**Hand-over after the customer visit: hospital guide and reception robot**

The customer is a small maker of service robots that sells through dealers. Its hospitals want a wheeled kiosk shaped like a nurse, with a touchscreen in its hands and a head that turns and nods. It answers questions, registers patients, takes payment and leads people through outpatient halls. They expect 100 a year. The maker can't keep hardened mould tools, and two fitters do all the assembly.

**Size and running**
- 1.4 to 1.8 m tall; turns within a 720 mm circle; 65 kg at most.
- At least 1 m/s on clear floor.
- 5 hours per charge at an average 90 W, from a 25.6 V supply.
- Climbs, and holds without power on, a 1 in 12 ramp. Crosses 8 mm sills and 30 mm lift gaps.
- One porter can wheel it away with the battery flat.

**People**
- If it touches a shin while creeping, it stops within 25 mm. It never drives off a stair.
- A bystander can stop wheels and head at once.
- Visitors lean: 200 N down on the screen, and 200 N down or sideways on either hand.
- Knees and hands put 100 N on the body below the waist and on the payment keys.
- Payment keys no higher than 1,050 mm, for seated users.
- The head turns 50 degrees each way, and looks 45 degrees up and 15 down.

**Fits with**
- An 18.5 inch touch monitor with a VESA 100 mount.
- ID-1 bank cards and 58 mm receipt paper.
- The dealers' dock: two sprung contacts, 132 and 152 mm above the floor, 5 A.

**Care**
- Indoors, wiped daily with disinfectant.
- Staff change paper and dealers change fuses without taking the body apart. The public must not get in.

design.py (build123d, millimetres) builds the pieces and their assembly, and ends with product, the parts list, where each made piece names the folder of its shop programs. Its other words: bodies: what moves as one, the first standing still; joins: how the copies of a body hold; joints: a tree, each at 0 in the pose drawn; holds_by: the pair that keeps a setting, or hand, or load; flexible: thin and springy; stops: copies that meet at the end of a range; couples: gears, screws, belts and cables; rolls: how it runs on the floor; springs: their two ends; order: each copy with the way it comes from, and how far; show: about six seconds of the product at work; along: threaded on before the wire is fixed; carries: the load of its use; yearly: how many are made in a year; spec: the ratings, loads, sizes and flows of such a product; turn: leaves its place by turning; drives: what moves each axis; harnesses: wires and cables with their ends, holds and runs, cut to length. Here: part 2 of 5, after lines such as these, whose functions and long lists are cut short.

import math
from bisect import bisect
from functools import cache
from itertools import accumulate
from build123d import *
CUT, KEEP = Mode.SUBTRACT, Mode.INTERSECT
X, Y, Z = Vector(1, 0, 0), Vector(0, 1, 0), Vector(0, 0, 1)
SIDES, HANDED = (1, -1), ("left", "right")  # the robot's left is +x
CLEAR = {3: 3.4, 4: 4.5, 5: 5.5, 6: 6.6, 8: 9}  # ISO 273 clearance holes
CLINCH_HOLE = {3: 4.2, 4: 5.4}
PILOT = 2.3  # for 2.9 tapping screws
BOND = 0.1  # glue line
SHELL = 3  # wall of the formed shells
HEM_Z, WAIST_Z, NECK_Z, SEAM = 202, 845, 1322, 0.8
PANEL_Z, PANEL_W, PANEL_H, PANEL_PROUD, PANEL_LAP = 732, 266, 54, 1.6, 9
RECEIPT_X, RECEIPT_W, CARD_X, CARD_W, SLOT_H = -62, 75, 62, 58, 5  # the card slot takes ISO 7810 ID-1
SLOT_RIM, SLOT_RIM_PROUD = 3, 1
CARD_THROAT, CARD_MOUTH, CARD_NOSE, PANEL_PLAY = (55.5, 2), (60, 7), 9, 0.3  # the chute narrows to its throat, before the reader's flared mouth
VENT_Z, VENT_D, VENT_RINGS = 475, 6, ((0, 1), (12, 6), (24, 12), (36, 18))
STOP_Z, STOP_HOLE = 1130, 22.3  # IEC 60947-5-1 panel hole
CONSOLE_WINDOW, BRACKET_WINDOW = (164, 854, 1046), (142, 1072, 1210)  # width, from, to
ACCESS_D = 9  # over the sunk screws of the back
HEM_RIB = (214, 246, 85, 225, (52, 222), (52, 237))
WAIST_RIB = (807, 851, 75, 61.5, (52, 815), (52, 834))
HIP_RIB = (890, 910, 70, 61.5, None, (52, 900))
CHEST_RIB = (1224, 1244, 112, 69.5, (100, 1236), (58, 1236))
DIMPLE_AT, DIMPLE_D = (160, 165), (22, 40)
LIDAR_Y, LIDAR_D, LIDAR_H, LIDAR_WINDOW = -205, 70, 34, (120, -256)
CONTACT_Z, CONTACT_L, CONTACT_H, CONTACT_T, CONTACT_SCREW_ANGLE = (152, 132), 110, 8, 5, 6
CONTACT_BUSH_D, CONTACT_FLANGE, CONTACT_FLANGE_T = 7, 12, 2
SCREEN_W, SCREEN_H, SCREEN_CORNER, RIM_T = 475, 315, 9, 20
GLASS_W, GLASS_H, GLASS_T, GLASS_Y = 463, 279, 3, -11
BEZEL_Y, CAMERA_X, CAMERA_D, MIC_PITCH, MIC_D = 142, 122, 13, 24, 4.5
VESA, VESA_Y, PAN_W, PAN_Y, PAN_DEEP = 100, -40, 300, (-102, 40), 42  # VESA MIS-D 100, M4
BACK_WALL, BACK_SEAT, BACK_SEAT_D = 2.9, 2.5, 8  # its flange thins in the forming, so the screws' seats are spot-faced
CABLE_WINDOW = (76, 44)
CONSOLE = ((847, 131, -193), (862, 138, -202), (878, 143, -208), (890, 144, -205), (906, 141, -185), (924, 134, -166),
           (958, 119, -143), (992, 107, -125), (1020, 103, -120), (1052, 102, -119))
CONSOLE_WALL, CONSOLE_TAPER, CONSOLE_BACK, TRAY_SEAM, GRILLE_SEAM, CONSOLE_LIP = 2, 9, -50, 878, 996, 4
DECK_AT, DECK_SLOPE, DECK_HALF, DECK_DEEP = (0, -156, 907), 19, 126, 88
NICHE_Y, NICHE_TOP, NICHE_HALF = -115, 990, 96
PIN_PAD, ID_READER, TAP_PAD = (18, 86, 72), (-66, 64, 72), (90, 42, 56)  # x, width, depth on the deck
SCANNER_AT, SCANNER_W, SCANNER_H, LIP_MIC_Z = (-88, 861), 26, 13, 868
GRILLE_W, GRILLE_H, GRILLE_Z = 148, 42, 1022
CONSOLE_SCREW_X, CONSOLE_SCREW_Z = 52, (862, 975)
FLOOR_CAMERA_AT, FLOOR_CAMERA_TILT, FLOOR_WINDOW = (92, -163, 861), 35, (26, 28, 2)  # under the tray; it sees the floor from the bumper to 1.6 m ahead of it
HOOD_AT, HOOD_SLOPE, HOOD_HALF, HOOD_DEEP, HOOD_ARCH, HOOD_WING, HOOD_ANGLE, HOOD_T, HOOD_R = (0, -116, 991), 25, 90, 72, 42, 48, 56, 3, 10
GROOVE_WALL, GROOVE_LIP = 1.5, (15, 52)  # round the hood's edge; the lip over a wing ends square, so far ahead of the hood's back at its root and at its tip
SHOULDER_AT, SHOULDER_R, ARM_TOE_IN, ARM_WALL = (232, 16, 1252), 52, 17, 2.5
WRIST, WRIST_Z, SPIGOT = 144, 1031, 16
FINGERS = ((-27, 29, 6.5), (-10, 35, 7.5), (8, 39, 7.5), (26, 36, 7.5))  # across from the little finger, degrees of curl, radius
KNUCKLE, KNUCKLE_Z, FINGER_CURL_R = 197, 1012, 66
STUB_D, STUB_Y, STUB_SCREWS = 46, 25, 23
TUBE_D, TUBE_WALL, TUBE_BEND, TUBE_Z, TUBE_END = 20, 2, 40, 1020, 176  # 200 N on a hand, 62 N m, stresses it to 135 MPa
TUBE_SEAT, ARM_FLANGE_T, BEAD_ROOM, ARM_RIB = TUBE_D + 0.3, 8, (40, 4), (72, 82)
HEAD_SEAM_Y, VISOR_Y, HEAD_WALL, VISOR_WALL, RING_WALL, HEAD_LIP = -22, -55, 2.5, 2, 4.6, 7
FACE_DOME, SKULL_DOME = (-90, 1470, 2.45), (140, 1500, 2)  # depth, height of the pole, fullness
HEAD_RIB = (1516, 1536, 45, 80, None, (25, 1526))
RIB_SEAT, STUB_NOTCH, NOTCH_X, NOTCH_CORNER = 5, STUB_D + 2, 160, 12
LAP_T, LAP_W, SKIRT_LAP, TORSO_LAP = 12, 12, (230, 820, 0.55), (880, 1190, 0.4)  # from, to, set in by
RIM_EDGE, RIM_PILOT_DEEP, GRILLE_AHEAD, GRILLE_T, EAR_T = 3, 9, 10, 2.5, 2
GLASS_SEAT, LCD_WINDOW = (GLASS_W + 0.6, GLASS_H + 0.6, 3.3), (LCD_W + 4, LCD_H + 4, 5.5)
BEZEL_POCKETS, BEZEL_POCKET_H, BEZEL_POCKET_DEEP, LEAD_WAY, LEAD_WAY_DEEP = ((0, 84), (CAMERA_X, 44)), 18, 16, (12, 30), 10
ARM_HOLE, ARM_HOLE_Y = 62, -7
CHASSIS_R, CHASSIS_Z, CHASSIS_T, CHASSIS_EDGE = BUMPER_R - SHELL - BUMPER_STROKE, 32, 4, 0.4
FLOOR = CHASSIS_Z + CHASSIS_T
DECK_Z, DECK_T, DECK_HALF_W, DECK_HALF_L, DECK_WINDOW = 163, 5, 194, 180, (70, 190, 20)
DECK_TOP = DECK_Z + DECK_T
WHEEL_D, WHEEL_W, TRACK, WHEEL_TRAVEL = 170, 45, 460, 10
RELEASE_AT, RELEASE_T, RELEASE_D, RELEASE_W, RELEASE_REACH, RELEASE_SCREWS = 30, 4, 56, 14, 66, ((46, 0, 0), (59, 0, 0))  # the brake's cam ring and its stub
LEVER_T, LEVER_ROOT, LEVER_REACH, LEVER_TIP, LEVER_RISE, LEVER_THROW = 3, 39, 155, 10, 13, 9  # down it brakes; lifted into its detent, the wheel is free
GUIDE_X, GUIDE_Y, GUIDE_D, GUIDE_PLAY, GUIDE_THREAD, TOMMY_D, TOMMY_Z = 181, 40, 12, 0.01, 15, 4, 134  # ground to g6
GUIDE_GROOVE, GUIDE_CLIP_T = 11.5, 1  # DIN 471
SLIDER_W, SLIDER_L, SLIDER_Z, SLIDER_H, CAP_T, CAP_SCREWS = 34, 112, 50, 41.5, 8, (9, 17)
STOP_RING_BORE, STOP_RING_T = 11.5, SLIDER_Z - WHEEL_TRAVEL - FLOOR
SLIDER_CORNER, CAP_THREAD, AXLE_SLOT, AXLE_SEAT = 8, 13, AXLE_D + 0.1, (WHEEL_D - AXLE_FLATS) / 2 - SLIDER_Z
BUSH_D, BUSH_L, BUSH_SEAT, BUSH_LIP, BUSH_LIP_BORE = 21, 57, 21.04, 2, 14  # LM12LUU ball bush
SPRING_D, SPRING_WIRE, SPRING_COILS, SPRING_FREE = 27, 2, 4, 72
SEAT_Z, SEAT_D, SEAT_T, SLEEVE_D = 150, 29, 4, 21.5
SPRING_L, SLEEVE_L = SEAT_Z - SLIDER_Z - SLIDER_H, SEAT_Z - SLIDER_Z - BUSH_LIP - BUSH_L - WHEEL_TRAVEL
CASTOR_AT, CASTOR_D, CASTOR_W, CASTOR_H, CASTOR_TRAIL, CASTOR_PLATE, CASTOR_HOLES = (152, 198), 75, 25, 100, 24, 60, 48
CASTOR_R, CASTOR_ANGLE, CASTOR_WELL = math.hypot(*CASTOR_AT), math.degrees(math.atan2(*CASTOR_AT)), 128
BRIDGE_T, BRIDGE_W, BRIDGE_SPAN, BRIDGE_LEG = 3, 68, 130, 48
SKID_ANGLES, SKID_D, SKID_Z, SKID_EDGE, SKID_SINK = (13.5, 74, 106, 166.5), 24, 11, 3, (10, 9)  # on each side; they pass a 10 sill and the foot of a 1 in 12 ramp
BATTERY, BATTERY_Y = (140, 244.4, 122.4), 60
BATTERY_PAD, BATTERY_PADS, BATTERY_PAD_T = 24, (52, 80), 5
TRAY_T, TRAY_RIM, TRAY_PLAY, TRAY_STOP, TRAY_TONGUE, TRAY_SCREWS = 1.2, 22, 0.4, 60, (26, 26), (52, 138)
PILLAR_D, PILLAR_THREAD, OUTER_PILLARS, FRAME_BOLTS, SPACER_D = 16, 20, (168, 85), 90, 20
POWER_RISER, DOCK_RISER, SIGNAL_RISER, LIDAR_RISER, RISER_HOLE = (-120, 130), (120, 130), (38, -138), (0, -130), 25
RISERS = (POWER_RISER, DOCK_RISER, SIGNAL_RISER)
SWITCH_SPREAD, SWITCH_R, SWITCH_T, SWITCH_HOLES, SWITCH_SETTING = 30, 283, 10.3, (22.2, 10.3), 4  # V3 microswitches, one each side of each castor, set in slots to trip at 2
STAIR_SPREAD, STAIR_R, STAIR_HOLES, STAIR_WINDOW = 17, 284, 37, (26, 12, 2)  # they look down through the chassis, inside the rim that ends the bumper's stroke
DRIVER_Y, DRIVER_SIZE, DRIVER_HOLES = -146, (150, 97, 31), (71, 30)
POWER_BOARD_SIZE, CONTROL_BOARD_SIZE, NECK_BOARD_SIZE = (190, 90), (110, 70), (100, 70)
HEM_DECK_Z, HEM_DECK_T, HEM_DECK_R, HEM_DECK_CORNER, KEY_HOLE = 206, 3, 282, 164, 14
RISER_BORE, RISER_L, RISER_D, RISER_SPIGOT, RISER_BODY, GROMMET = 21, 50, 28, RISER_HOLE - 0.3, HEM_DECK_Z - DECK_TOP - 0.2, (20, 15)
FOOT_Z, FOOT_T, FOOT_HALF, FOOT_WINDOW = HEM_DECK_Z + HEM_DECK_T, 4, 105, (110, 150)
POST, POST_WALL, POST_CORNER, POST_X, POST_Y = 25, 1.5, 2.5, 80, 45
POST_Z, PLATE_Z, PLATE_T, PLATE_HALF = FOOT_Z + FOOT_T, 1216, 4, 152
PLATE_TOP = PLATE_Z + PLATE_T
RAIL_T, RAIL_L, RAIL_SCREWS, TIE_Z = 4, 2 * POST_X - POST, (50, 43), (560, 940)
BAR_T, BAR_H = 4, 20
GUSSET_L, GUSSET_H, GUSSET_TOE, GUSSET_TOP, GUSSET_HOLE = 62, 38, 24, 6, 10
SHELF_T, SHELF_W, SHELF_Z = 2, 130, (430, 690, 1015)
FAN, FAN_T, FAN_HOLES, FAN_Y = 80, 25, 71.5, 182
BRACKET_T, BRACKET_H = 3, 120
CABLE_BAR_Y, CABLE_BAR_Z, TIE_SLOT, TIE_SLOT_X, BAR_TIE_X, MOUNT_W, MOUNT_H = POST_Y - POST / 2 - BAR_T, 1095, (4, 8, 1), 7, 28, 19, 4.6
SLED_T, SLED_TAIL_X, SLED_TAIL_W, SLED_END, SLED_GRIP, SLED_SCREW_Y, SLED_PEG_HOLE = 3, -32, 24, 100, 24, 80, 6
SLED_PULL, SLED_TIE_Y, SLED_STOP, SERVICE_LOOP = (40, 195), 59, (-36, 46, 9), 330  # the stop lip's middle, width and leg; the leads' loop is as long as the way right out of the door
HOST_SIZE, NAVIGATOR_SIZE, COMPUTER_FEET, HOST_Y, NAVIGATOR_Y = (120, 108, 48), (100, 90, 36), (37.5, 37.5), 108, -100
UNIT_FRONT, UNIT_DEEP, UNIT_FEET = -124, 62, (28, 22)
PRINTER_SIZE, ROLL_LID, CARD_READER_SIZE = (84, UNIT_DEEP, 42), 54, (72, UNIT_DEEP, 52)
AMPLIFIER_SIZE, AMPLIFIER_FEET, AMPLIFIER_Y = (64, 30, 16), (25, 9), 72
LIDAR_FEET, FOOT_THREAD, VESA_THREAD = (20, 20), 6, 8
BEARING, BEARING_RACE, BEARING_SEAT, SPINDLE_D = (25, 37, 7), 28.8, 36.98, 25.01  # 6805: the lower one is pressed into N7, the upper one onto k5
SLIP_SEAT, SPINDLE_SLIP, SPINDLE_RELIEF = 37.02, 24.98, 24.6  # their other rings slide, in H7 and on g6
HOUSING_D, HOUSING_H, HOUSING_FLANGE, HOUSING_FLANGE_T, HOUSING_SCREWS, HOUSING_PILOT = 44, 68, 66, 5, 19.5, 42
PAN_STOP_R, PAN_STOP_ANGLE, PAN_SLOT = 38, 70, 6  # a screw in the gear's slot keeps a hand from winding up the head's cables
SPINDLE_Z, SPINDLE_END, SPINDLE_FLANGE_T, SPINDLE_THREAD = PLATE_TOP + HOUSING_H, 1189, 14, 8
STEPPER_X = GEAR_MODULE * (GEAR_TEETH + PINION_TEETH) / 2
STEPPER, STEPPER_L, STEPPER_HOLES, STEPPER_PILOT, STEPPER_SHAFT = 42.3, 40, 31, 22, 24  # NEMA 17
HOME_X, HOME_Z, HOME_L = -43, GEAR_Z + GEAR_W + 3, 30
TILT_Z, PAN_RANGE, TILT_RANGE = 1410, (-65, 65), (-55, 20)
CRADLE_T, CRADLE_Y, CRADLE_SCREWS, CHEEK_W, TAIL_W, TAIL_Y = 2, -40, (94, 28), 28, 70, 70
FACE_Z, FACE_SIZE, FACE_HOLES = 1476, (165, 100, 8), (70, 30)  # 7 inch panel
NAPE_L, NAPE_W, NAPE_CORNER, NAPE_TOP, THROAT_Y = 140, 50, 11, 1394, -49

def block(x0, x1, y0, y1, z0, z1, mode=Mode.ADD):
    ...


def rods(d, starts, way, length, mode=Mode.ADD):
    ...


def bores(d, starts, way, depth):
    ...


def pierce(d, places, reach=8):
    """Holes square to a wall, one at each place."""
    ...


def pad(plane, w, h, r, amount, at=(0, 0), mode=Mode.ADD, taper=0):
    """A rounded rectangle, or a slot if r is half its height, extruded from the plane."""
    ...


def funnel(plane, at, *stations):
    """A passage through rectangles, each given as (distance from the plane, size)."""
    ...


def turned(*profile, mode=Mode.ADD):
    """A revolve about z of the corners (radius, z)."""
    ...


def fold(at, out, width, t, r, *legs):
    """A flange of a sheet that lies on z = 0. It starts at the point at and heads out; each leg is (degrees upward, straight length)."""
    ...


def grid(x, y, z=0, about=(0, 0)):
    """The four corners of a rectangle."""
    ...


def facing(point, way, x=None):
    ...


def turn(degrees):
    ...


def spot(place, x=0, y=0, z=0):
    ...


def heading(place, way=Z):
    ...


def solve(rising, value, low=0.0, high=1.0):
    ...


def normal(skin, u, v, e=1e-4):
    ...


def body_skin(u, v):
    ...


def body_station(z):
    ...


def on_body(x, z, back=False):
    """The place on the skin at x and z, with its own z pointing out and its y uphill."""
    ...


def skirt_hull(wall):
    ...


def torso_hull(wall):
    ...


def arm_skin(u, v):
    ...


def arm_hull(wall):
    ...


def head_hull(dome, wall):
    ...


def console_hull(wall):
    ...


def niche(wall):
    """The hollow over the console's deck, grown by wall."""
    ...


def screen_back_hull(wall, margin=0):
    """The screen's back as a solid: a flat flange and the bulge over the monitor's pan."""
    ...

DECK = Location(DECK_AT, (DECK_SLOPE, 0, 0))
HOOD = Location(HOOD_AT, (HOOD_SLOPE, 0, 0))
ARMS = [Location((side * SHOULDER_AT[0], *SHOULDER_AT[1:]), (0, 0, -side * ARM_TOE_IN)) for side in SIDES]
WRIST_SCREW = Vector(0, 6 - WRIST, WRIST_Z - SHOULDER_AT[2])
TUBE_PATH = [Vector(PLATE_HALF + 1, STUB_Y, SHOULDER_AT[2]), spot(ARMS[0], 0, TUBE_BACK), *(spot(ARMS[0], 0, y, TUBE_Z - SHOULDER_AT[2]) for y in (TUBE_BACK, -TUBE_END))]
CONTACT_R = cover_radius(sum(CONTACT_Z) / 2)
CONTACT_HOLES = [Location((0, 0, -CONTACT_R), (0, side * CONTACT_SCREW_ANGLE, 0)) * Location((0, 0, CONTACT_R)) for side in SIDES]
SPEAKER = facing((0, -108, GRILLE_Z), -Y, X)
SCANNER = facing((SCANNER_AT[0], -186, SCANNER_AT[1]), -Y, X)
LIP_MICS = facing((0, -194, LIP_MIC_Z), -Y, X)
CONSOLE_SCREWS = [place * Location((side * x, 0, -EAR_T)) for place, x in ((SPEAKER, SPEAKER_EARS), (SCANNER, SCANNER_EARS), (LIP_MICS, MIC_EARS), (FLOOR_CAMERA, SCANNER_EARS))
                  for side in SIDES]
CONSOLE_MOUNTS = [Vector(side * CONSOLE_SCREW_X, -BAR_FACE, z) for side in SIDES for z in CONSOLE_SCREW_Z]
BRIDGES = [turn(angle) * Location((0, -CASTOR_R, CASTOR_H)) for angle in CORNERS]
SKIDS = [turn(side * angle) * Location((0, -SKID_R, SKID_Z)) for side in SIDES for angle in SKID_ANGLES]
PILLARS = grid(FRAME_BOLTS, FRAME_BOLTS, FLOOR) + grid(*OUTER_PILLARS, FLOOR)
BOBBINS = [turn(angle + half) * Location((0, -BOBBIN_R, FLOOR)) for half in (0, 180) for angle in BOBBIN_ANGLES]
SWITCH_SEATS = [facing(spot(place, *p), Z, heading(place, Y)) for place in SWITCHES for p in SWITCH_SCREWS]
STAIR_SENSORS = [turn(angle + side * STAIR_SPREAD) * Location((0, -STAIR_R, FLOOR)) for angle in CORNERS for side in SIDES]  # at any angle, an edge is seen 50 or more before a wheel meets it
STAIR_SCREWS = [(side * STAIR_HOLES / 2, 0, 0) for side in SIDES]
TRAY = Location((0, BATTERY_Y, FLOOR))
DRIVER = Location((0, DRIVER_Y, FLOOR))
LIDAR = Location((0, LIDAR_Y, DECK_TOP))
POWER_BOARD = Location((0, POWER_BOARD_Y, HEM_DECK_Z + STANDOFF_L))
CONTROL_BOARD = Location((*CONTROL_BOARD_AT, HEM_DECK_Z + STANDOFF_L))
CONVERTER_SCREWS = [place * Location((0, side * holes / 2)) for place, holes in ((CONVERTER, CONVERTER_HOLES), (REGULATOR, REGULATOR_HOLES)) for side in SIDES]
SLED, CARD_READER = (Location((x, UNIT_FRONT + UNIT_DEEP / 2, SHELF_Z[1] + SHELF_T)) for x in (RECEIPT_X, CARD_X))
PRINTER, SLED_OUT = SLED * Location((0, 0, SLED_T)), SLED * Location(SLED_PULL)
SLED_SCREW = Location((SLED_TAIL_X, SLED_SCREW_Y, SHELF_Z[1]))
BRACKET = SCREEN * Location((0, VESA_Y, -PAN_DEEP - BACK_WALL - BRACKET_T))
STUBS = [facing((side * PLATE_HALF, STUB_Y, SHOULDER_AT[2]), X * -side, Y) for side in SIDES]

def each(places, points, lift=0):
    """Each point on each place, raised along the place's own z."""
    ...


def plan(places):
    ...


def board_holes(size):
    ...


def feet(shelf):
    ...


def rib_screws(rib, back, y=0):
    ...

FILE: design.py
def make_slot_panel():
    slots = ((RECEIPT_X, RECEIPT_W, 1 - UNIT_FRONT), (CARD_X, CARD_W, 1 - UNIT_FRONT + CARD_NOSE))
    wide, high = (size - 2 * (PANEL_LAP + PANEL_PLAY) for size in (PANEL_W, PANEL_H))
    with BuildPart() as chutes:  # they lead paper and cards from the units to the face, where they stand proud as rims
        for x, slot, start in slots:
            pad(Plane.XZ.offset(start), slot + 2 * SLOT_RIM, SLOT_H + 2 * SLOT_RIM, 3, 60, (x, PANEL_Z))
        add(skirt_hull(-PANEL_PROUD - SLOT_RIM_PROUD), mode=KEEP)
    with BuildPart() as spigot:  # it locates the panel in the skirt's window
        pad(Plane.XZ.offset(60), wide, high, high / 2, 200, (0, PANEL_Z))
        pad(Plane.XZ.offset(60), wide - 4, high - 4, high / 2 - 2, 200, (0, PANEL_Z), CUT)
        add(skirt_hull(SHELL), mode=CUT)
        pad(Plane.XZ.offset(slots[1][2] + 2), CARD_X - RECEIPT_X, SLOT_H + 2, 2, 60, (0, PANEL_Z))  # a rib between the chutes
        add(skirt_hull(-PANEL_PROUD / 2), mode=KEEP)
    with BuildPart() as panel:
        pad(Plane.XZ.offset(60), PANEL_W, PANEL_H, PANEL_H / 2, 200, (0, PANEL_Z))
        add(skirt_hull(-PANEL_PROUD), mode=KEEP)
        add(skirt_hull(-BOND), mode=CUT)
        add(chutes.part)
        add(spigot.part)
        pad(Plane.XZ, RECEIPT_W, SLOT_H, 1.5, 300, (RECEIPT_X, PANEL_Z), CUT)
        funnel(Plane.XZ.offset(slots[1][2]), (CARD_X, PANEL_Z), (0, CARD_THROAT), (6, (CARD_W, SLOT_H)), (60, (CARD_W, SLOT_H)))
    return panel.part


@cache
def torso_half():
    with BuildPart() as half:
        add(torso_hull(0))
        block(-400, 400, -400, -SEAM / 4, WAIST_Z + SEAM, NECK_Z, KEEP)
        add(torso_hull(SHELL), mode=CUT)
    return half.part


def make_torso_front():
    with BuildPart() as torso:
        add(torso_half())
        for wide, low, high in (CONSOLE_WINDOW, BRACKET_WINDOW):
            pad(Plane.XZ, wide, high - low, 6, 300, (0, (low + high) / 2), CUT)
    return torso.part


def make_torso_back():  # drawn facing forward, as it lies on the same tool
    with BuildPart() as torso:
        add(torso_half())
        bores(ACCESS_D, rib_screws(HIP_RIB, True) + rib_screws(CHEST_RIB, True), -Y, 300)
        pierce(STOP_HOLE, [on_body(0, STOP_Z)])
        for side in SIDES:
            pad(Plane.XZ, 100, STUB_NOTCH, NOTCH_CORNER, 300, (side * (NOTCH_X + 50), SHOULDER_AT[2]), CUT)
    return torso.part


def bonded_rib(rib, room, hollow, way=-1):
    """A pad that follows the inside of a shell, with legs to the frame: inserts for screws from within, sunk holes for screws from without."""
    low, high, half, face, front, back = rib
    with BuildPart() as between:
        add(hollow)
        for x in {side * screw[0] for screw in (front, back) if screw for side in SIDES}:
            block(x - 7, x + 7, way * face, way * 400, low - 1, high + 1, CUT)
    with BuildPart() as piece:
        block(-half, half, way * face, way * 400, low, high)
        add(room, mode=KEEP)
        add(between.part, mode=CUT)
        if front:
            bores(5, rib_screws(rib, False, way * face), Y * way, 12)
        bores(CLEAR[4], rib_screws(rib, True, way * face), Y * way, RIB_SEAT)
        seats = rib_screws(rib, True, way * (face + RIB_SEAT))
        bores(ACCESS_D, seats, Y * way, 200)
        with BuildSketch(*[Plane(seat, Z, Y * way) for seat in seats]):  # a pointed roof prints without support
            Polygon((0, 0), *[(ACCESS_D * x / math.sqrt(8), ACCESS_D * y / math.sqrt(8)) for x, y in ((1, -0.98), (2, 0), (1, 0.98))], align=None)
        extrude(amount=200, dir=Y * way, mode=CUT)
    return piece.part


def make_hem_rib():
    return bonded_rib(HEM_RIB, skirt_hull(SHELL + BOND), skirt_hull(SHELL + 4))


def make_waist_rib():  # it laps under the torso
    return bonded_rib(WAIST_RIB, skirt_hull(SHELL + BOND), skirt_hull(SHELL + 4))


def make_hip_rib():
    return bonded_rib(HIP_RIB, torso_hull(SHELL + BOND), torso_hull(SHELL + 4))


def make_chest_rib():
    return bonded_rib(CHEST_RIB, torso_hull(SHELL + BOND), torso_hull(SHELL + 4))


def make_head_rib():
    return bonded_rib(HEAD_RIB, head_hull(SKULL_DOME, HEAD_WALL + BOND), head_hull(SKULL_DOME, HEAD_WALL + 4), 1)


def lap_strip(low, high, gap):
    """A strip that follows the side seam, half in the front shell and half in the back."""
    stations = [body_station(low + (high - low) * k / 8) for k in range(9)]
    outer, inner = ([(-p.X, p.Z) for v in stations for p in [body_skin(0, v) - normal(body_skin, 0, v) * (SHELL + d)]] for d in (gap, gap + LAP_W))
    with BuildPart() as strip:
        with BuildSketch():
            with BuildLine():
                for edge in (outer, inner):
                    for k in range(0, 8, 2):
                        ThreePointArc(*edge[k:k + 3])
                Line(outer[0], inner[0])
                Line(outer[-1], inner[-1])
            make_face()
        extrude(amount=LAP_T, dir=Z)
    return strip.part


def make_skirt_lap_strip():
    return lap_strip(*SKIRT_LAP)


def make_torso_lap_strip():
    return lap_strip(*TORSO_LAP)


def hood_sheet(grow=0.0, relief=0.0):
    """The hood's top and its two wings before the top's arch is cut: x across, -y down the slope. Grown, it is its own groove, with a relief over each wing."""
    deep = HOOD_DEEP + (40 if grow else 0)
    with BuildPart() as sheet:
        block(-HOOD_HALF, HOOD_HALF, -deep, grow, -grow, HOOD_T + grow)
        for side in SIDES:
            fold((side * HOOD_HALF, (grow - deep) / 2, -grow), X * side, deep + grow, HOOD_T + 2 * grow, HOOD_R - grow, (-HOOD_ANGLE, HOOD_WING + grow))
            down = (X * side).rotate(Axis.Y, side * HOOD_ANGLE)
            root = Vector(side * HOOD_HALF, 2 * grow, -HOOD_R) + (Z * HOOD_R).rotate(Axis.Y, side * HOOD_ANGLE)
            if relief:
                lip = [root - Y * GROOVE_LIP[0], *(root + down * HOOD_WING - Y * y for y in (GROOVE_LIP[1], HOOD_DEEP))]
                extrude(Face(Wire.make_polygon(lip)), amount=HOOD_T + relief, dir=Z.rotate(Axis.Y, side * HOOD_ANGLE))
            start, run, rise = root + down * 2, down * 2 * (HOOD_WING - 1), Y * 2 * (3 - HOOD_DEEP)
            corner = [start, start + run + rise, start + run + Y, start + Y]
            extrude(Face(Wire.make_polygon(corner)), amount=2 * HOOD_T, both=True, mode=CUT)
    return sheet.part


def make_privacy_hood():
    with BuildPart() as hood:
        add(hood_sheet())
        with BuildSketch():
            with BuildLine():
                arch = ThreePointArc((6 - HOOD_HALF, -HOOD_DEEP), (0, HOOD_ARCH - HOOD_DEEP), (HOOD_HALF - 6, -HOOD_DEEP))
                Line(arch @ 0, arch @ 1)
            make_face()
        extrude(amount=HOOD_T, both=True, mode=CUT)
    return hood.part


@cache
def whole_console():
    wall, deck = CONSOLE_WALL, Plane(DECK)
    channel = HOOD * hood_sheet(BOND + GROOVE_WALL)  # the wall of the hood's groove
    with BuildPart() as room:
        add(console_hull(wall))
        add(niche(wall), mode=CUT)
        add(channel, mode=CUT)
        pad(Plane(SPEAKER).offset(GRILLE_AHEAD - GRILLE_T), GRILLE_W + 8, GRILLE_H + 6, 4, 20, mode=CUT)
        for place in CONSOLE_SCREWS:
            bores(7, [spot(place, z=EAR_T)], heading(place), 30)
    with BuildPart() as console:
        add(console_hull(0))
        add(niche(0) - channel, mode=CUT)
        add(room.part, mode=CUT)
        add(torso_hull(-0.4), mode=CUT)
        add(HOOD * hood_sheet(BOND, wall), mode=CUT)  # the hood is bonded in this groove
        for x, y, z in CONSOLE_MOUNTS:
            rods(12, [(x, y, z)], -Y, y - (NICHE_Y + 1.5 if z > DECK_AT[2] else CONSOLE[0][2] - 4))
        for side in SIDES:  # webs under the long bosses
            block(side * CONSOLE_SCREW_X - 1, side * CONSOLE_SCREW_X + 1, CONSOLE[0][2], NICHE_Y - 10, CONSOLE[0][0] + 1, CONSOLE_SCREW_Z[0])
        bores(5, CONSOLE_MOUNTS, -Y, 12)
        for x, w, d in (PIN_PAD, ID_READER):
            pad(deck.offset(1), w - 19, d - 7, 2, -6, (x, 0), CUT)
            pierce(CLEAR[3], [DECK * Location((x + side * (w / 2 - 5), 0)) for side in SIDES], 4)
        pad(deck.offset(1), *TAP_PAD[1:], 8, -1.6, (TAP_PAD[0], 0), CUT)
        pad(Plane(SCANNER), SCANNER_W + 0.6, SCANNER_H + 0.6, 1, 30, mode=CUT)
        pad(Plane.XY.offset(CONSOLE[0][0]), *FLOOR_WINDOW, wall + 0.5, (FLOOR_CAMERA_AT[0], FLOOR_CAMERA_AT[1] - 9), CUT)
        bores(MIC_D, [spot(LIP_MICS, k * MIC_PITCH) for k in (-1, 0, 1)], -Y, 20)
        pad(Plane(SPEAKER).offset(GRILLE_AHEAD), GRILLE_W, GRILLE_H, 5, 20, mode=CUT)
        bores(2, [spot(SPEAKER, 6 * i + 3 * (j % 2), 5 * j) for j in range(-3, 4) for i in range(-10, 11 - j % 2)], -Y, GRILLE_AHEAD + 2)
        for place in CONSOLE_SCREWS:
            bores(PILOT, [spot(place, z=EAR_T)], heading(place), 8.2)
    return console.part


def console_between(low, high):
    with BuildPart() as console:
        add(whole_console())
        block(-200, 200, -300, 0, low + BOND, high, KEEP)
    return console.part


def make_console():
    return console_between(TRAY_SEAM, GRILLE_SEAM)


def make_speaker_cover():
    return console_between(GRILLE_SEAM, NECK_Z)


def make_console_tray():
    with BuildPart() as lip:  # the console is bonded over it
        for wall, low, high in ((CONSOLE_WALL / 2, -CONSOLE_LIP / 2, 0), (CONSOLE_WALL + 0.7, 0, CONSOLE_LIP)):
            add(console_hull(wall) & Solid.make_box(400, 200, high - low, Plane((-200, NICHE_Y - 200, TRAY_SEAM + low))))
        add(console_hull(2 * CONSOLE_WALL), mode=CUT)
    with BuildPart() as tray:
        add(console_between(WAIST_Z, TRAY_SEAM))
        add(lip.part)
    return tray.part


def rim_screws():
    return grid(SCREEN_W / 2 - 10, SCREEN_H / 2 - 9, -RIM_T) + grid(70, SCREEN_H / 2 - 9, -RIM_T)


def make_screen_rim():
    back = Plane.XY.offset(-RIM_T)
    with BuildPart() as rim:
        pad(back, SCREEN_W, SCREEN_H, SCREEN_CORNER, RIM_T)
        fillet(rim.faces().sort_by(Axis.Z)[-1].edges(), RIM_EDGE)
        pad(Plane.XY, *GLASS_SEAT, -GLASS_T, (0, GLASS_Y), CUT)
        pad(back, *LCD_WINDOW, RIM_T, (0, GLASS_Y), CUT)
        for x, wide in BEZEL_POCKETS:  # microphones and camera, each with a way for its lead
            pad(back, wide, BEZEL_POCKET_H, 3.5, BEZEL_POCKET_DEEP, (x, BEZEL_Y), CUT)
            pad(back, *LEAD_WAY, 3.5, LEAD_WAY_DEEP, (x, BEZEL_Y - LEAD_WAY[1] / 2), CUT)
        bores(MIC_D, [(k * MIC_PITCH, BEZEL_Y, 0) for k in (-1, 0, 1)], -Z, RIM_T)
        bores(CAMERA_D, [(CAMERA_X, BEZEL_Y, 0)], -Z, RIM_T)
        bores(PILOT, rim_screws(), Z, RIM_PILOT_DEEP)
    return rim.part


def make_screen_back():
    with BuildPart() as back:
        add(screen_back_hull(0))
        add(screen_back_hull(BACK_WALL, 10), mode=CUT)
        pad(Plane.XY, *CABLE_WINDOW, 8, -60, (0, VESA_Y), CUT)
        bores(CLEAR[4], grid(VESA / 2, VESA / 2, 0, (0, VESA_Y)), -Z, 60)
        bores(CLEAR[3], rim_screws(), -Z, BACK_WALL)
        bores(BACK_SEAT_D, [p - Z * BACK_SEAT for p in rim_screws()], -Z, BACK_WALL)
    return back.part


@cache
def arm_half(side, outer):
    """Half an arm about its shoulder's centre, with the parting on x = 0."""
    with BuildPart() as half:
        add(arm_hull(0))
        block(0.8 * BOND, 100, -WRIST, 100, -300, 100, KEEP)
        add(arm_hull(ARM_WALL), mode=CUT)
        if outer:
            bores(CLEAR[3], [WRIST_SCREW], X, 60)
        else:
            bores(ARM_HOLE, [(0, ARM_HOLE_Y, 0)], X, 60)
        if (side > 0) != outer:
            mirror(about=Plane.YZ, mode=Mode.REPLACE)
    return half.part


def make_left_arm_outer():
    return arm_half(1, True)


def make_left_arm_inner():
    return arm_half(1, False)


def make_right_arm_outer():
    return arm_half(-1, True)


def make_right_arm_inner():
    return arm_half(-1, False)


def make_arm_flange():  # welded on the tube's end
    with BuildPart() as flange:
        add(ring(TUBE_D + 0.2, STUB_D, ARM_FLANGE_T))
        bores(5, grid(STUB_SCREWS / 2, STUB_SCREWS / 2), Z, ARM_FLANGE_T)
    return flange.part


@cache
def make_left_arm_tube():  # from the shoulder plate through the elbow into the palm: it bears a lean or a grab, and the shells only clothe it
    with BuildPart() as tube:
        with BuildLine() as path:
            FilletPolyline(*TUBE_PATH, radius=TUBE_BEND)
        with BuildSketch(Plane(TUBE_PATH[0], Y, X)):
            Circle(TUBE_D / 2)
            Circle(TUBE_D / 2 - TUBE_WALL, mode=CUT)
        sweep(path=path.wire())
    return tube.part


def make_right_arm_tube():
    return mirrored(make_left_arm_tube())


def make_arm_rib():  # bonded on the tube, it carries the forearm's shells and bridges their seams
    with BuildPart() as rib:
        add(arm_hull(ARM_WALL + 2 * BOND))
        block(0, 60, -ARM_RIB[0], -ARM_RIB[1], -300, -100, KEEP)
        mirror(about=Plane.YZ)
        bores(TUBE_SEAT, [(0, 0, TUBE_Z - SHOULDER_AT[2])], -Y, WRIST)
    return rib.part


@cache
def make_left_shoulder_block():  # a disc bonded into the shoulder's ball, and a sleeve that sits astride the arm's tube
    into = ARMS[0].inverse()
    face = into * facing((PLATE_HALF + ARM_FLANGE_T + BOND, STUB_Y, SHOULDER_AT[2]), X, Y)
    with BuildPart() as shoulder:
        Sphere(SHOULDER_R - ARM_WALL - 0.4, rotation=(0, 90, 0))
        block(-8, 8, -60, 60, -STUB_D / 2 - 1, 60, KEEP)
        for side in SIDES:
            block(-9, 9, side * (SHOULDER_R - 12), side * 60, -60, -6, CUT)
        rods(STUB_D, [face.position], heading(face), SHOULDER_AT[0] - PLATE_HALF + 10)
        block(8, 60, -60, 60, -60, 60, CUT)
        bores(BEAD_ROOM[0], [face.position], heading(face), BEAD_ROOM[1])
        pad(Plane(face * turn(-90)), STUB_D + TUBE_SEAT, TUBE_SEAT, TUBE_SEAT / 2, 120, (STUB_D / 2, 0), CUT)
    return shoulder.part


def mirrored(piece):
    with BuildPart() as other:
        add(piece)
        mirror(about=Plane.YZ, mode=Mode.REPLACE)
    return other.part


def make_right_shoulder_block():
    return mirrored(make_left_shoulder_block())


def arm_section(ahead, wall):
    """Middle height, half width and half height of the wrist, wall inside its skin."""
    v = solve(lambda v: -arm_skin(0.5, v).Y, ahead, 0.6)
    return arm_skin(0.5, v).Z, arm_skin(0.5, v).X - wall, (arm_skin(1, v).Z - arm_skin(0, v).Z) / 2 - wall


def finger(place, r, curl_r, degrees):
    """A round finger that starts along -y of the place and curls up."""
    with BuildPart() as digit:
        with BuildSketch(Plane.XZ):
            Circle(r)
        revolve(axis=Axis((0, 0, curl_r), -X), revolution_arc=degrees)
        fillet(digit.faces().filter_by(GeomType.PLANE).sort_by(Axis.Y)[0].edges(), r - 1)
    return place * digit.part


@cache
def make_left_hand():
    top = SHOULDER_AT[2]
    palm = ((WRIST + 0.5, WRIST_Z, 27, 26), (WRIST + 12, WRIST_Z - 3, 28, 23), (WRIST + 28, WRIST_Z - 10, 35, 18),
            (WRIST + 44, KNUCKLE_Z + 2, 39, 13), (KNUCKLE + 3, KNUCKLE_Z, 39, 12), (KNUCKLE + 10, KNUCKLE_Z + 1, 33, 6))
    middle, wide, high = arm_section(WRIST, ARM_WALL + 0.3)
    with BuildPart() as hand:
        for ahead, z, half, thick in palm:
            with BuildSketch(Plane.XZ.offset(ahead)):
                with Locations((0, z - top)):
                    RectangleRounded(2 * half, 2 * thick, thick - 1)
        loft()
        for x, curl, r in FINGERS:
            add(finger(Location((x, -KNUCKLE, KNUCKLE_Z - top)), r, FINGER_CURL_R, curl))
        add(finger(Location((18, -WRIST - 18, WRIST_Z - 9 - top), (0, 0, 56)), 9, 130, 18))  # thumb
        with BuildSketch(Plane.XZ.offset(WRIST + 0.5)):  # spigot
            with Locations((0, middle)):
                Ellipse(wide, high)
        extrude(amount=-SPIGOT)
        mouth = Plane((0, SPIGOT - WRIST - 0.5, TUBE_Z - top), z_dir=-Y)  # the socket for the arm's tube
        bores(TUBE_SEAT, [mouth.origin], -Y, TUBE_END + mouth.origin.Y + 1)
        add(Solid.make_cone(TUBE_SEAT / 2 + 0.8, TUBE_SEAT / 2 - 0.2, 1, mouth), mode=CUT)
        bores(PILOT, [WRIST_SCREW + X * TUBE_D * 0.7], X, 60)
    return hand.part


def make_right_hand():
    return mirrored(make_left_hand())


def make_visor():
    with BuildPart() as visor:
        add(head_hull(FACE_DOME, 0))
        block(-200, 200, -200, VISOR_Y - BOND, 1300, 1700, KEEP)
        add(head_hull(FACE_DOME, VISOR_WALL), mode=CUT)
    return visor.part


def make_head_back():
    with BuildPart() as skull:
        add(head_hull(SKULL_DOME, 0))
        block(-200, 200, HEAD_SEAM_Y + SEAM / 2, 200, 1300, 1700, KEEP)
        add(head_hull(SKULL_DOME, HEAD_WALL), mode=CUT)
        pad(Plane.XZ.offset(-HEAD_SEAM_Y), NAPE_W, NAPE_L, NAPE_CORNER, -150, (0, NAPE_TOP - NAPE_L / 2), CUT)  # the neck swings in it
        bores(ACCESS_D, rib_screws(HEAD_RIB, True), Y, 200)
    return skull.part


def make_face_frame():
    with BuildPart() as room:
        add(head_hull(FACE_DOME, RING_WALL))
        for p in grid(*CRADLE_SCREWS, 0, (0, FACE_Z)):  # lugs for the cradle
            block(p.X - math.copysign(6, p.X), 2 * p.X, CRADLE_Y - 10, CRADLE_Y, p.Y - 6, p.Y + 6, CUT)
    with BuildPart() as front_lip:  # the visor is bonded on it
        add(head_hull(FACE_DOME, VISOR_WALL + BOND))
        block(-200, 200, VISOR_Y - HEAD_LIP, VISOR_Y + 1, 1300, 1700, KEEP)
    with BuildPart() as rear_lip:  # it locates the back shell
        add(head_hull(SKULL_DOME, HEAD_WALL + 0.3))
        block(-200, 200, HEAD_SEAM_Y - 1, HEAD_SEAM_Y + HEAD_LIP, 1300, 1700, KEEP)
        add(head_hull(SKULL_DOME, RING_WALL + 0.4), mode=CUT)
    with BuildPart() as frame:
        add(head_hull(FACE_DOME, 0))
        block(-200, 200, VISOR_Y, HEAD_SEAM_Y, 1300, 1700, KEEP)
        add(front_lip.part)
        add(room.part, mode=CUT)
        add(rear_lip.part)
        pad(Plane((0, THROAT_Y + NAPE_L / 2, TILT_Z), Y, -Z), NAPE_L, NAPE_W, NAPE_CORNER, 100, mode=CUT)
        bores(PILOT, [(p.X, CRADLE_Y, p.Y) for p in grid(*CRADLE_SCREWS, 0, (0, FACE_Z))], -Y, 9)
    return frame.part


# ---------------------------------------------------------------- chassis and suspension

def chassis_blank():
    with BuildPart() as plate:
        with BuildSketch() as outline:
            Circle(CHASSIS_R)
            with Locations(*each(BRIDGES, [(0, 0, -CASTOR_H)])):
                Circle(CASTOR_WELL / 2, mode=CUT)
            fillet(outline.vertices().filter_by(lambda v: abs(v.Y) > 1 and math.hypot(v.X, v.Y) > CHASSIS_R - 1), 3)
            with Locations(*[(side * TRACK / 2, 0) for side in SIDES]):
                RectangleRounded(WHEEL_W + 11, WHEEL_D - 8, 8, mode=CUT)
            with Locations(*each(STAIR_SENSORS, [(0, 0, -FLOOR)])):
                RectangleRounded(*STAIR_WINDOW, mode=CUT)
            with Locations(*each(SWITCH_SEATS, [(0, 0, -FLOOR - SWITCH_T / 2)])):
                SlotCenterToCenter(SWITCH_SETTING, CLEAR[3], mode=CUT)
        extrude(amount=CHASSIS_T)
        bores(CLEAR[6], grid(GUIDE_X, GUIDE_Y), Z, CHASSIS_T)
        bores(CLEAR[8], [p - Z * FLOOR for p in PILLARS], Z, CHASSIS_T)
        bores(6, plan(BOBBINS), Z, CHASSIS_T)
        bores(5, plan(SKIDS), Z, CHASSIS_T)
        bores(4, plan(each([DRIVER], grid(*DRIVER_HOLES)) + each([TRAY], grid(*TRAY_SCREWS))), Z, CHASSIS_T)
        bores(3, plan(each(STAIR_SENSORS, STAIR_SCREWS)), Z, CHASSIS_T)
    return plate.part


def chassis_rims(face):
    """The edges that a hand meets: the outline, the wheel wells and the stair sensors' windows."""
    return face.wires().filter_by(lambda rim: rim.length > 2 * STAIR_WINDOW[0])


def make_chassis_plate():
    with BuildPart() as plate:
        add(chassis_blank())
        chamfer([edge for face in plate.faces().filter_by(Plane.XY) for rim in chassis_rims(face) for edge in rim.edges()], CHASSIS_EDGE)
    return plate.part


def make_castor_bridge():  # it stands on its two legs, which are set back from the bumper's stroke
    t, half = BRIDGE_T, BRIDGE_SPAN / 2 - BRIDGE_T
    with BuildPart() as bridge:
        block(-half, half, -BRIDGE_W / 2, BRIDGE_W / 2, 0, t)
        chamfer(bridge.edges().filter_by(Axis.Z).group_by(Axis.Y)[0], BRIDGE_W - BRIDGE_LEG)
        for side in SIDES:
            fold((side * half, (BRIDGE_W - BRIDGE_LEG) / 2, 0), X * side, BRIDGE_LEG, t, t, (-90, CASTOR_H - FLOOR - t))
        bores(CLEAR[6], grid(CASTOR_HOLES / 2, CASTOR_HOLES / 2), Z, t)
    return bridge.part

def make_skid():  # it meets the floor at 4 to 10 degrees of pitch or roll, as the castors stand, and moves the tipping line out to the rim
    r, high, (sink, deep) = SKID_D / 2, CHASSIS_Z - SKID_Z, SKID_SINK
    with BuildPart() as skid:
        turned((sink / 2, 0), (r - SKID_EDGE, 0), (r, SKID_EDGE), (r, high), (CLEAR[5] / 2, high), (CLEAR[5] / 2, deep), (sink / 2, deep))
    return skid.part


def make_guide_post():  # screwed to chassis and base deck with the slider on, which sets the two posts parallel
    top, r, clip = DECK_Z - FLOOR, (GUIDE_D - GUIDE_PLAY) / 2, SEAT_Z + SEAT_T - FLOOR
    with BuildPart() as post:
        turned((0, 0), (r - 0.5, 0), (r, 0.5), (r, clip), (GUIDE_GROOVE / 2, clip), (GUIDE_GROOVE / 2, clip + GUIDE_CLIP_T + 0.1), (r, clip + GUIDE_CLIP_T + 0.1),
               (r, top - 0.5), (r - 0.5, top), (0, top))
        for z, way in ((0, Z), (top, -Z)):
            bores(6, [(0, 0, z)], way, GUIDE_THREAD)
            bores(5, [(0, 0, z)], way, GUIDE_THREAD + 4)
        bores(TOMMY_D, [(-GUIDE_D, 0, TOMMY_Z - FLOOR)], X, 2 * GUIDE_D)  # a pin in it holds the post against its screws
    return post.part


def ring(bore, outside, length):
    with BuildPart() as piece:
        turned((bore / 2, 0), (outside / 2, 0), (outside / 2, length), (bore / 2, length))
    return piece.part


def make_stop_ring():  # stretched onto its post
    return ring(STOP_RING_BORE, SEAT_D, STOP_RING_T)


def make_slider():
    with BuildPart() as slider:
        pad(Plane.XY, SLIDER_W, SLIDER_L, SLIDER_CORNER, SLIDER_H)
        block(-SLIDER_W, SLIDER_W, -AXLE_SLOT / 2, AXLE_SLOT / 2, AXLE_SEAT, SLIDER_H, CUT)
        bores(BUSH_SEAT, [(0, side * GUIDE_Y, BUSH_LIP) for side in SIDES], Z, SLIDER_H)
        chamfer(slider.edges().filter_by(GeomType.CIRCLE).filter_by(lambda e: e.is_closed).group_by(Axis.Z)[-1], 0.5)
        bores(BUSH_LIP_BORE, [(0, side * GUIDE_Y, 0) for side in SIDES], Z, BUSH_LIP)
        bores(5, grid(*CAP_SCREWS, SLIDER_H), -Z, CAP_THREAD)
        bores(4.2, grid(*CAP_SCREWS, SLIDER_H), -Z, CAP_THREAD + 3)
    return slider.part


def make_axle_cap():
    with BuildPart() as cap:
        pad(Plane.XY, SLIDER_W, 2 * CAP_SCREWS[1] + 16, 4, CAP_T)
        bores(CLEAR[5], grid(*CAP_SCREWS), Z, CAP_T)
    return cap.part


def make_brake_lever():  # screwed to the brake's stub, it ends in the rear cover's pocket, clear of the lever cover even as the wheel rises
    with BuildPart() as lever:
        with BuildSketch() as outline:
            edge = [(LEVER_ROOT, RELEASE_W / 2), (RELEASE_REACH, RELEASE_W / 2), (LEVER_REACH, LEVER_TIP / 2)]
            Polygon(*[(x, -y) for x, y in edge], *edge[::-1], align=None)
            fillet(outline.vertices().filter_by(lambda v: abs(v.X - RELEASE_REACH) > 1), 4)
        extrude(amount=LEVER_T)
        bores(CLEAR[4], RELEASE_SCREWS, Z, LEVER_T)
    return lever.part


def make_wheel_spring():
    return ring(SPRING_D - 2 * SPRING_WIRE, SPRING_D, SPRING_L)


def make_spring_seat():  # under a circlip; its sleeve guides the spring and ends the wheel's rise
    bore = GUIDE_D / 2 + 0.1
    with BuildPart() as seat:
        turned((bore, -SLEEVE_L), (SLEEVE_D / 2 - 0.5, -SLEEVE_L), (SLEEVE_D / 2, 0.5 - SLEEVE_L), (SLEEVE_D / 2, 0), (SEAT_D / 2, 0), (SEAT_D / 2, SEAT_T), (bore, SEAT_T))
    return seat.part


def make_battery_tray():  # a drawer: with the rear cover, bumper and middle bobbin off and two screws out, it slides out backward
    t, (wide, long), (x, y) = TRAY_T, TRAY_TONGUE, TRAY_SCREWS
    half, end = (size / 2 + TRAY_PLAY - t for size in BATTERY[:2])
    with BuildPart() as tray:
        block(-half, half, 4 - end, end - 4, 0, t)
        block(-TRAY_STOP / 2, TRAY_STOP / 2, -end, end, 0, t)
        for side in SIDES:
            pad(Plane.XY, wide, 2 * (end + long), 4, t, (side * x, 0))
            fold((side * half, 0, 0), X * side, 2 * (end - 4), t, t, (90, TRAY_RIM))
            fold((0, side * end, 0), Y * side, TRAY_STOP, t, t, (90, TRAY_RIM))
            pad(Plane((side * x, -y - 12, 0), Y, Z), 32, 8, 4, t, mode=CUT)  # the front tongues fork round two screw heads
        bores(CLEAR[4], [(side * x, y, 0) for side in SIDES], Z, t)
    return tray.part


def make_battery_pad():  # under the base deck, squeezed by a third
    with BuildPart() as foam:
        pad(Plane.XY, BATTERY_PAD, BATTERY_PAD, 2, BATTERY_PAD_T)
    return foam.part


def make_pillar():
    r, length = PILLAR_D / 2, DECK_Z - FLOOR
    with BuildPart() as pillar:
        turned((0, 0), (r - 0.5, 0), (r, 0.5), (r, length - 0.5), (r - 0.5, length), (0, length))
        for z, way in ((0, Z), (length, -Z)):
            bores(8, [(0, 0, z)], way, PILLAR_THREAD)
            bores(6.8, [(0, 0, z)], way, PILLAR_THREAD + 4)
    return pillar.part


def make_gap_spacer():
    with BuildPart() as spacer:
        add(ring(CLEAR[8], SPACER_D, HEM_DECK_Z - DECK_TOP))
        chamfer(spacer.edges().filter_by(GeomType.CIRCLE).group_by(SortBy.RADIUS)[-1], 0.5)
    return spacer.part


def make_riser_sleeve():  # shut in between the two decks, it guards and hides a harness across the lidar's gap
    half = [(RISER_BORE / 2, RISER_L / 2), (RISER_SPIGOT / 2 - 0.5, RISER_L / 2), (RISER_SPIGOT / 2, RISER_L / 2 - 0.5), (RISER_SPIGOT / 2, RISER_BODY / 2), (RISER_D / 2, RISER_BODY / 2)]
    with BuildPart() as sleeve:
        turned(*half, *[(r, -z) for r, z in half[::-1]])
    return sleeve.part


def make_base_deck():
    with BuildPart() as deck:
        with BuildSketch() as outline:
            Rectangle(2 * DECK_HALF_W, 2 * DECK_HALF_L)
            with Locations((0, LIDAR_Y)):
                Rectangle(LIDAR_WINDOW[0] + 20, 2 * (LIDAR_Y - LIDAR_WINDOW[1]) + 10)
            fillet(outline.vertices(), 15)
            RectangleRounded(*DECK_WINDOW, mode=CUT)
        extrude(amount=DECK_T)
        bores(CLEAR[6], grid(GUIDE_X, GUIDE_Y), Z, DECK_T)
        bores(CLEAR[8], [p - Z * FLOOR for p in PILLARS], Z, DECK_T)
        bores(4, grid(*DIMPLE_AT), Z, DECK_T)
        bores(CLEAR[3], plan(each([LIDAR], grid(*LIDAR_FEET))), Z, DECK_T)
        bores(RISER_HOLE, RISERS, Z, DECK_T)
    return deck.part


def make_charging_contact():  # flat on the laser's bed: -y points out of the cover
    with BuildPart() as contact:
        with BuildSketch() as outline:
            with Locations((0, CONTACT_R)):
                Circle(CONTACT_R + CONTACT_T)
                Circle(CONTACT_R, mode=CUT)
            Rectangle(CONTACT_L, 60, mode=KEEP)
            fillet(outline.vertices().group_by(Axis.Y)[0], CONTACT_T - 2)
        extrude(amount=CONTACT_H)
        for hole in CONTACT_HOLES:
            place = Location((0, 0, CONTACT_H / 2), (90, 0, 0)) * hole
            bores(3, [spot(place, z=-1)], heading(place), CONTACT_T + 2)
    return contact.part


def make_contact_bush():  # it reaches through the cover, so that screw, ring terminal and contact clamp metal only
    bore, r, back = CLEAR[3] / 2, CONTACT_BUSH_D / 2, -SHELL - BOND
    with BuildPart() as bush:
        turned((bore, 0), (r, 0), (r, back), (CONTACT_FLANGE / 2, back), (CONTACT_FLANGE / 2, back - CONTACT_FLANGE_T), (bore, back - CONTACT_FLANGE_T))
    return bush.part


# ---------------------------------------------------------------- frame and shelves

def make_hem_deck():
    t, face = HEM_DECK_T, HEM_RIB[3]
    edge = face - 2 * t - 4
    with BuildPart() as deck:
        with BuildSketch():
            with BuildLine():
                for side in SIDES:
                    ThreePointArc((side * HEM_DECK_CORNER, -edge), (side * HEM_DECK_R, 0), (side * HEM_DECK_CORNER, edge))
                    Line((-HEM_DECK_CORNER, side * edge), (HEM_DECK_CORNER, side * edge))
            make_face()
            Rectangle(SHELF_W, 2 * (face - 2 * t))
            RectangleRounded(*FOOT_WINDOW, 15, mode=CUT)
        extrude(amount=t, dir=Z)
        for side in SIDES:
            fold((0, side * (face - 2 * t), 0), Y * side, SHELF_W, t, t, (90, HEM_RIB[1] - HEM_DECK_Z - 2 * t))
        bores(CLEAR[4], [p - Z * HEM_DECK_Z for p in rib_screws(HEM_RIB, False, -face)], Y, t)
        bores(CLINCH_HOLE[4], [p - Z * HEM_DECK_Z for p in rib_screws(HEM_RIB, True, face)], -Y, t)
        bores(CLEAR[8], grid(FRAME_BOLTS, FRAME_BOLTS), Z, t)
        bores(RISER_HOLE, RISERS, Z, t)
        bores(GROMMET[0], [LIDAR_RISER], Z, t)
        bores(CLINCH_HOLE[3], plan(each([CONTROL_BOARD], board_holes(CONTROL_BOARD_SIZE)) + each([POWER_BOARD], board_holes(POWER_BOARD_SIZE))), Z, t)
        bores(KEY_HOLE, grid(*DIMPLE_AT), Z, t)  # over the base cover's screws; in service a bent key reaches them through the lidar's gap
        bores(CLINCH_HOLE[4], plan(CONVERTER_SCREWS), Z, t)
    return deck.part


def make_foot_plate():
    with BuildPart() as foot:
        pad(Plane.XY, 2 * FOOT_HALF, 2 * FOOT_HALF, 15, FOOT_T)
        pad(Plane.XY, *FOOT_WINDOW, 15, FOOT_T, mode=CUT)
        bores(CLEAR[8], grid(FRAME_BOLTS, FRAME_BOLTS) + grid(POST_X, POST_Y), Z, FOOT_T)  # bolts, and vents for the posts
    return foot.part


def square_tube(length):
    with BuildPart() as tube:
        pad(Plane.XY, POST, POST, POST_CORNER, length)
        pad(Plane.XY, POST - 2 * POST_WALL, POST - 2 * POST_WALL, POST_CORNER - POST_WALL, length, mode=CUT)
    return tube.part


def make_frame_post():
    return square_tube(PLATE_Z - POST_Z)


def make_frame_tie():
    return square_tube(2 * POST_Y - POST)


def make_shelf_rail():  # an angle along z: its leg along x carries the shelf
    with BuildPart() as rail:
        block(0, POST, 0, RAIL_T, -RAIL_L / 2, RAIL_L / 2)
        block(0, RAIL_T, 0, POST, -RAIL_L / 2, RAIL_L / 2)
        bores(4, [(POST_Y + POST / 2 - RAIL_SCREWS[1], 0, side * RAIL_SCREWS[0]) for side in SIDES], Y, RAIL_T)
    return rail.part


def shell_bar(hole, tie_x):
    with BuildPart() as bar:
        pad(Plane.XY, 2 * POST_X + 12, BAR_H, 2, BAR_T)
        for side in SIDES:
            pad(Plane.XY, *TIE_SLOT, BAR_T, (tie_x + side * TIE_SLOT_X, 0), CUT)
            if hole:
                bores(hole, [(side * CONSOLE_SCREW_X, 0, 0)], Z, BAR_T)
    return bar.part


def make_front_bar():
    return shell_bar(CLEAR[4], BAR_TIE_X)


def make_rear_bar():
    return shell_bar(4, BAR_TIE_X)


def make_cable_bar():
    return shell_bar(None, 0)


def make_shoulder_plate():
    t, edge, end = PLATE_T, POST_Y + POST / 2 + 0.5, PLATE_HALF - 2 * PLATE_T
    root, wide, rise = CHEST_RIB[3] - 2 * t, CHEST_RIB[2] + 6, SHOULDER_AT[2] - PLATE_Z
    tabs = [(side * x, way) for side in SIDES for (x, _), way in ((CHEST_RIB[4], -1), (CHEST_RIB[5], 1))]
    side_view = [(wide, -edge), (end - 5, STUB_Y - STUB_D / 2), (end, STUB_Y - STUB_D / 2), (end, STUB_Y + STUB_D / 2), (end - 5, STUB_Y + STUB_D / 2), (wide, edge)]
    with BuildPart() as plate:
        with BuildSketch():
            Polygon(*side_view, *[(-x, y) for x, y in side_view[::-1]], align=None)
        extrude(amount=t)
        for side in SIDES:
            fold((side * end, STUB_Y, 0), X * side, STUB_D, t, t, (90, rise + STUB_D / 2 - 2 * t))
        fillet(plate.edges().filter_by(Axis.X).group_by(Axis.Z)[-1], 16)
        for x, way in tabs:
            block(x - 12, x + 12, way * edge, way * root, 0, t)
            fold((x, way * root, 0), Y * way, 24, t, t, (90, 21))
            bores(4 if way > 0 else CLEAR[4], [(x, way * root, CHEST_RIB[4][1] - PLATE_Z)], Y * way, 2 * t)
        bores(CLEAR[5], [p.position - Z * PLATE_Z for p in each(STUBS[:1], grid(STUB_SCREWS / 2, STUB_SCREWS / 2))], -X, 2 * PLATE_HALF)
        bores(HOUSING_PILOT + 0.2, [(0, 0, 0)], Z, t)
        bores(4, [*grid(HOUSING_SCREWS, HOUSING_SCREWS), (0, PAN_STOP_R, 0)], Z, t)
        bores(STEPPER_PILOT + 0.2, [(STEPPER_X, 0, 0)], Z, t)
        bores(CLEAR[3], grid(STEPPER_HOLES / 2, STEPPER_HOLES / 2, 0, (STEPPER_X, 0)), Z, t)
        bores(8, [(HOME_X, 0, 0)], Z, t)
    return plate.part


def make_shoulder_gusset():  # x runs in from the flange to over the posts; its corner clears the bend, and its hole passes the driver for the torso's screw
    with BuildPart() as gusset:
        with BuildSketch():
            Polygon((0, PLATE_T), (PLATE_T, 0), (GUSSET_L, 0), (GUSSET_L, GUSSET_TOE), (GUSSET_TOP, GUSSET_H), (0, GUSSET_H), align=None)
        extrude(amount=PLATE_T)
        bores(GUSSET_HOLE, [(PLATE_HALF - PLATE_T - CHEST_RIB[4][0], CHEST_RIB[4][1] - PLATE_TOP, 0)], Z, PLATE_T)
    return gusset.part


def make_screen_bracket():
    t, half = BRACKET_T, RAIL_L / 2 - 2 * BRACKET_T
    with BuildPart() as bracket:
        block(-half, half, -BRACKET_H / 2, BRACKET_H / 2, 0, t)
        for side in SIDES:
            fold((side * half, 0, 0), X * side, BRACKET_H, t, t, (-90, 130))
        split(bisect_by=Plane(BRACKET.inverse() * facing((0, 5 - POST_Y, 0), -Y)))
        pad(Plane.XY, CABLE_WINDOW[0] + 4, CABLE_WINDOW[1] + 4, 8, t, mode=CUT)
        bores(CLEAR[4], grid(VESA / 2, VESA / 2), Z, t)
    return bracket.part


def shelf_holes(shelf):
    bores(CLEAR[4], grid(*RAIL_SCREWS), Z, SHELF_T)
    bores(CLEAR[3], plan(feet(shelf)), Z, SHELF_T)


def make_computer_shelf():
    root, rise = FAN_Y - 2 * SHELF_T, VENT_Z - SHELF_Z[0]
    with BuildPart() as shelf:
        block(-SHELF_W / 2, SHELF_W / 2, NAVIGATOR_Y - 52, root, 0, SHELF_T)
        fillet(shelf.edges().filter_by(Axis.Z).group_by(Axis.Y)[0], 8)
        fold((0, root, 0), Y, SHELF_W, SHELF_T, SHELF_T, (90, rise + FAN / 2 + 2))
        fillet(shelf.edges().filter_by(Axis.Y).group_by(Axis.Z)[-1], 8)
        bores(FAN - 4, [(0, FAN_Y, rise)], -Y, SHELF_T)
        bores(CLINCH_HOLE[4], [(p.X, FAN_Y, p.Y) for p in grid(FAN_HOLES / 2, FAN_HOLES / 2, 0, (0, rise))], -Y, SHELF_T)
        shelf_holes(0)
    return shelf.part


def make_printer_shelf():
    end, (middle, wide, leg) = SLED_OUT.position.Y + UNIT_DEEP / 2 + 0.5, SLED_STOP
    with BuildPart() as shelf:
        with BuildSketch() as outline:
            with Locations((0, UNIT_FRONT)):
                Rectangle(2 * CARD_X + 88, UNIT_DEEP, align=(Align.CENTER, Align.MIN))
                Rectangle(SHELF_W, end - UNIT_FRONT, align=(Align.CENTER, Align.MIN))
            fillet(outline.vertices(), 4)
        extrude(amount=SHELF_T)
        fold((middle, end, 0), Y, wide, SHELF_T, SHELF_T, (90, leg))  # it stops the sled in the doorway
        shelf_holes(1)
        bores(SLED_PEG_HOLE, plan(each([SLED, SLED_OUT], grid(*UNIT_FEET))), Z, SHELF_T)  # the heads of the printer's screws drop in here, at work and for a new roll
        bores(CLINCH_HOLE[4], plan([SLED_SCREW]), Z, SHELF_T)
    return shelf.part


def make_printer_sled():  # with its thumb screw out it lifts, moves 40 toward the middle and draws the printer between the posts to the door
    t, x, y = SLED_T, SLED_TAIL_X - RECEIPT_X, SLED.position.Y
    with BuildPart() as sled:
        pad(Plane.XY, *PRINTER_SIZE[:2], 3, t)
        block(x - SLED_TAIL_W / 2, x + SLED_TAIL_W / 2, 0, SLED_END - y, 0, t)
        fold((x, SLED_END - y, 0), Y, SLED_TAIL_W, t, t, (90, SLED_GRIP))
        fillet(sled.edges().filter_by(Axis.Y).group_by(Axis.Z)[-1], 6)
        bores(CLEAR[4], [(x, SLED_SCREW_Y - y, 0)], Z, t)
        bores(CLEAR[3], grid(*UNIT_FEET), Z, t)
    return sled.part


def make_chest_shelf():
    with BuildPart() as shelf:
        pad(Plane.XY, SHELF_W, AMPLIFIER_Y + 18 + POST_Y + 11, 8, SHELF_T, (0, (AMPLIFIER_Y + 18 - POST_Y - 11) / 2))
        bores(CLINCH_HOLE[3], board_holes(NECK_BOARD_SIZE), Z, SHELF_T)
        shelf_holes(2)
    return shelf.part


# ---------------------------------------------------------------- neck

def make_neck_housing():
    seat, slip, waist, top = BEARING_SEAT / 2, SLIP_SEAT / 2, BEARING[1] / 2 - 1.5, HOUSING_H
    with BuildPart() as housing:
        turned((seat + 0.5, -PLATE_T), (HOUSING_PILOT / 2 - 0.5, -PLATE_T), (HOUSING_PILOT / 2, 0.5 - PLATE_T), (HOUSING_PILOT / 2, 0), (HOUSING_FLANGE / 2, 0),
               (HOUSING_FLANGE / 2, HOUSING_FLANGE_T), (HOUSING_D / 2, HOUSING_FLANGE_T), (HOUSING_D / 2, top - 0.5), (HOUSING_D / 2 - 0.5, top), (slip + 0.5, top), (slip, top - 0.5),
               (slip, top - BEARING[2]), (waist, top - BEARING[2]), (waist, BEARING[2] - PLATE_T), (seat, BEARING[2] - PLATE_T), (seat, 0.5 - PLATE_T))
        bores(CLEAR[4], grid(HOUSING_SCREWS, HOUSING_SCREWS), Z, HOUSING_FLANGE_T)
    return housing.part


def spindle_seats():
    """The spindle from its lower bearing's seat to the upper one's shoulder, as (radius, z)."""
    low, high = PLATE_Z + BEARING[2] + 1 - SPINDLE_Z, -BEARING[2]
    return [(SPINDLE_SLIP / 2, low), (SPINDLE_RELIEF / 2, low + 1), (SPINDLE_RELIEF / 2, high - 1), (SPINDLE_D / 2, high), (SPINDLE_D / 2, 0)]
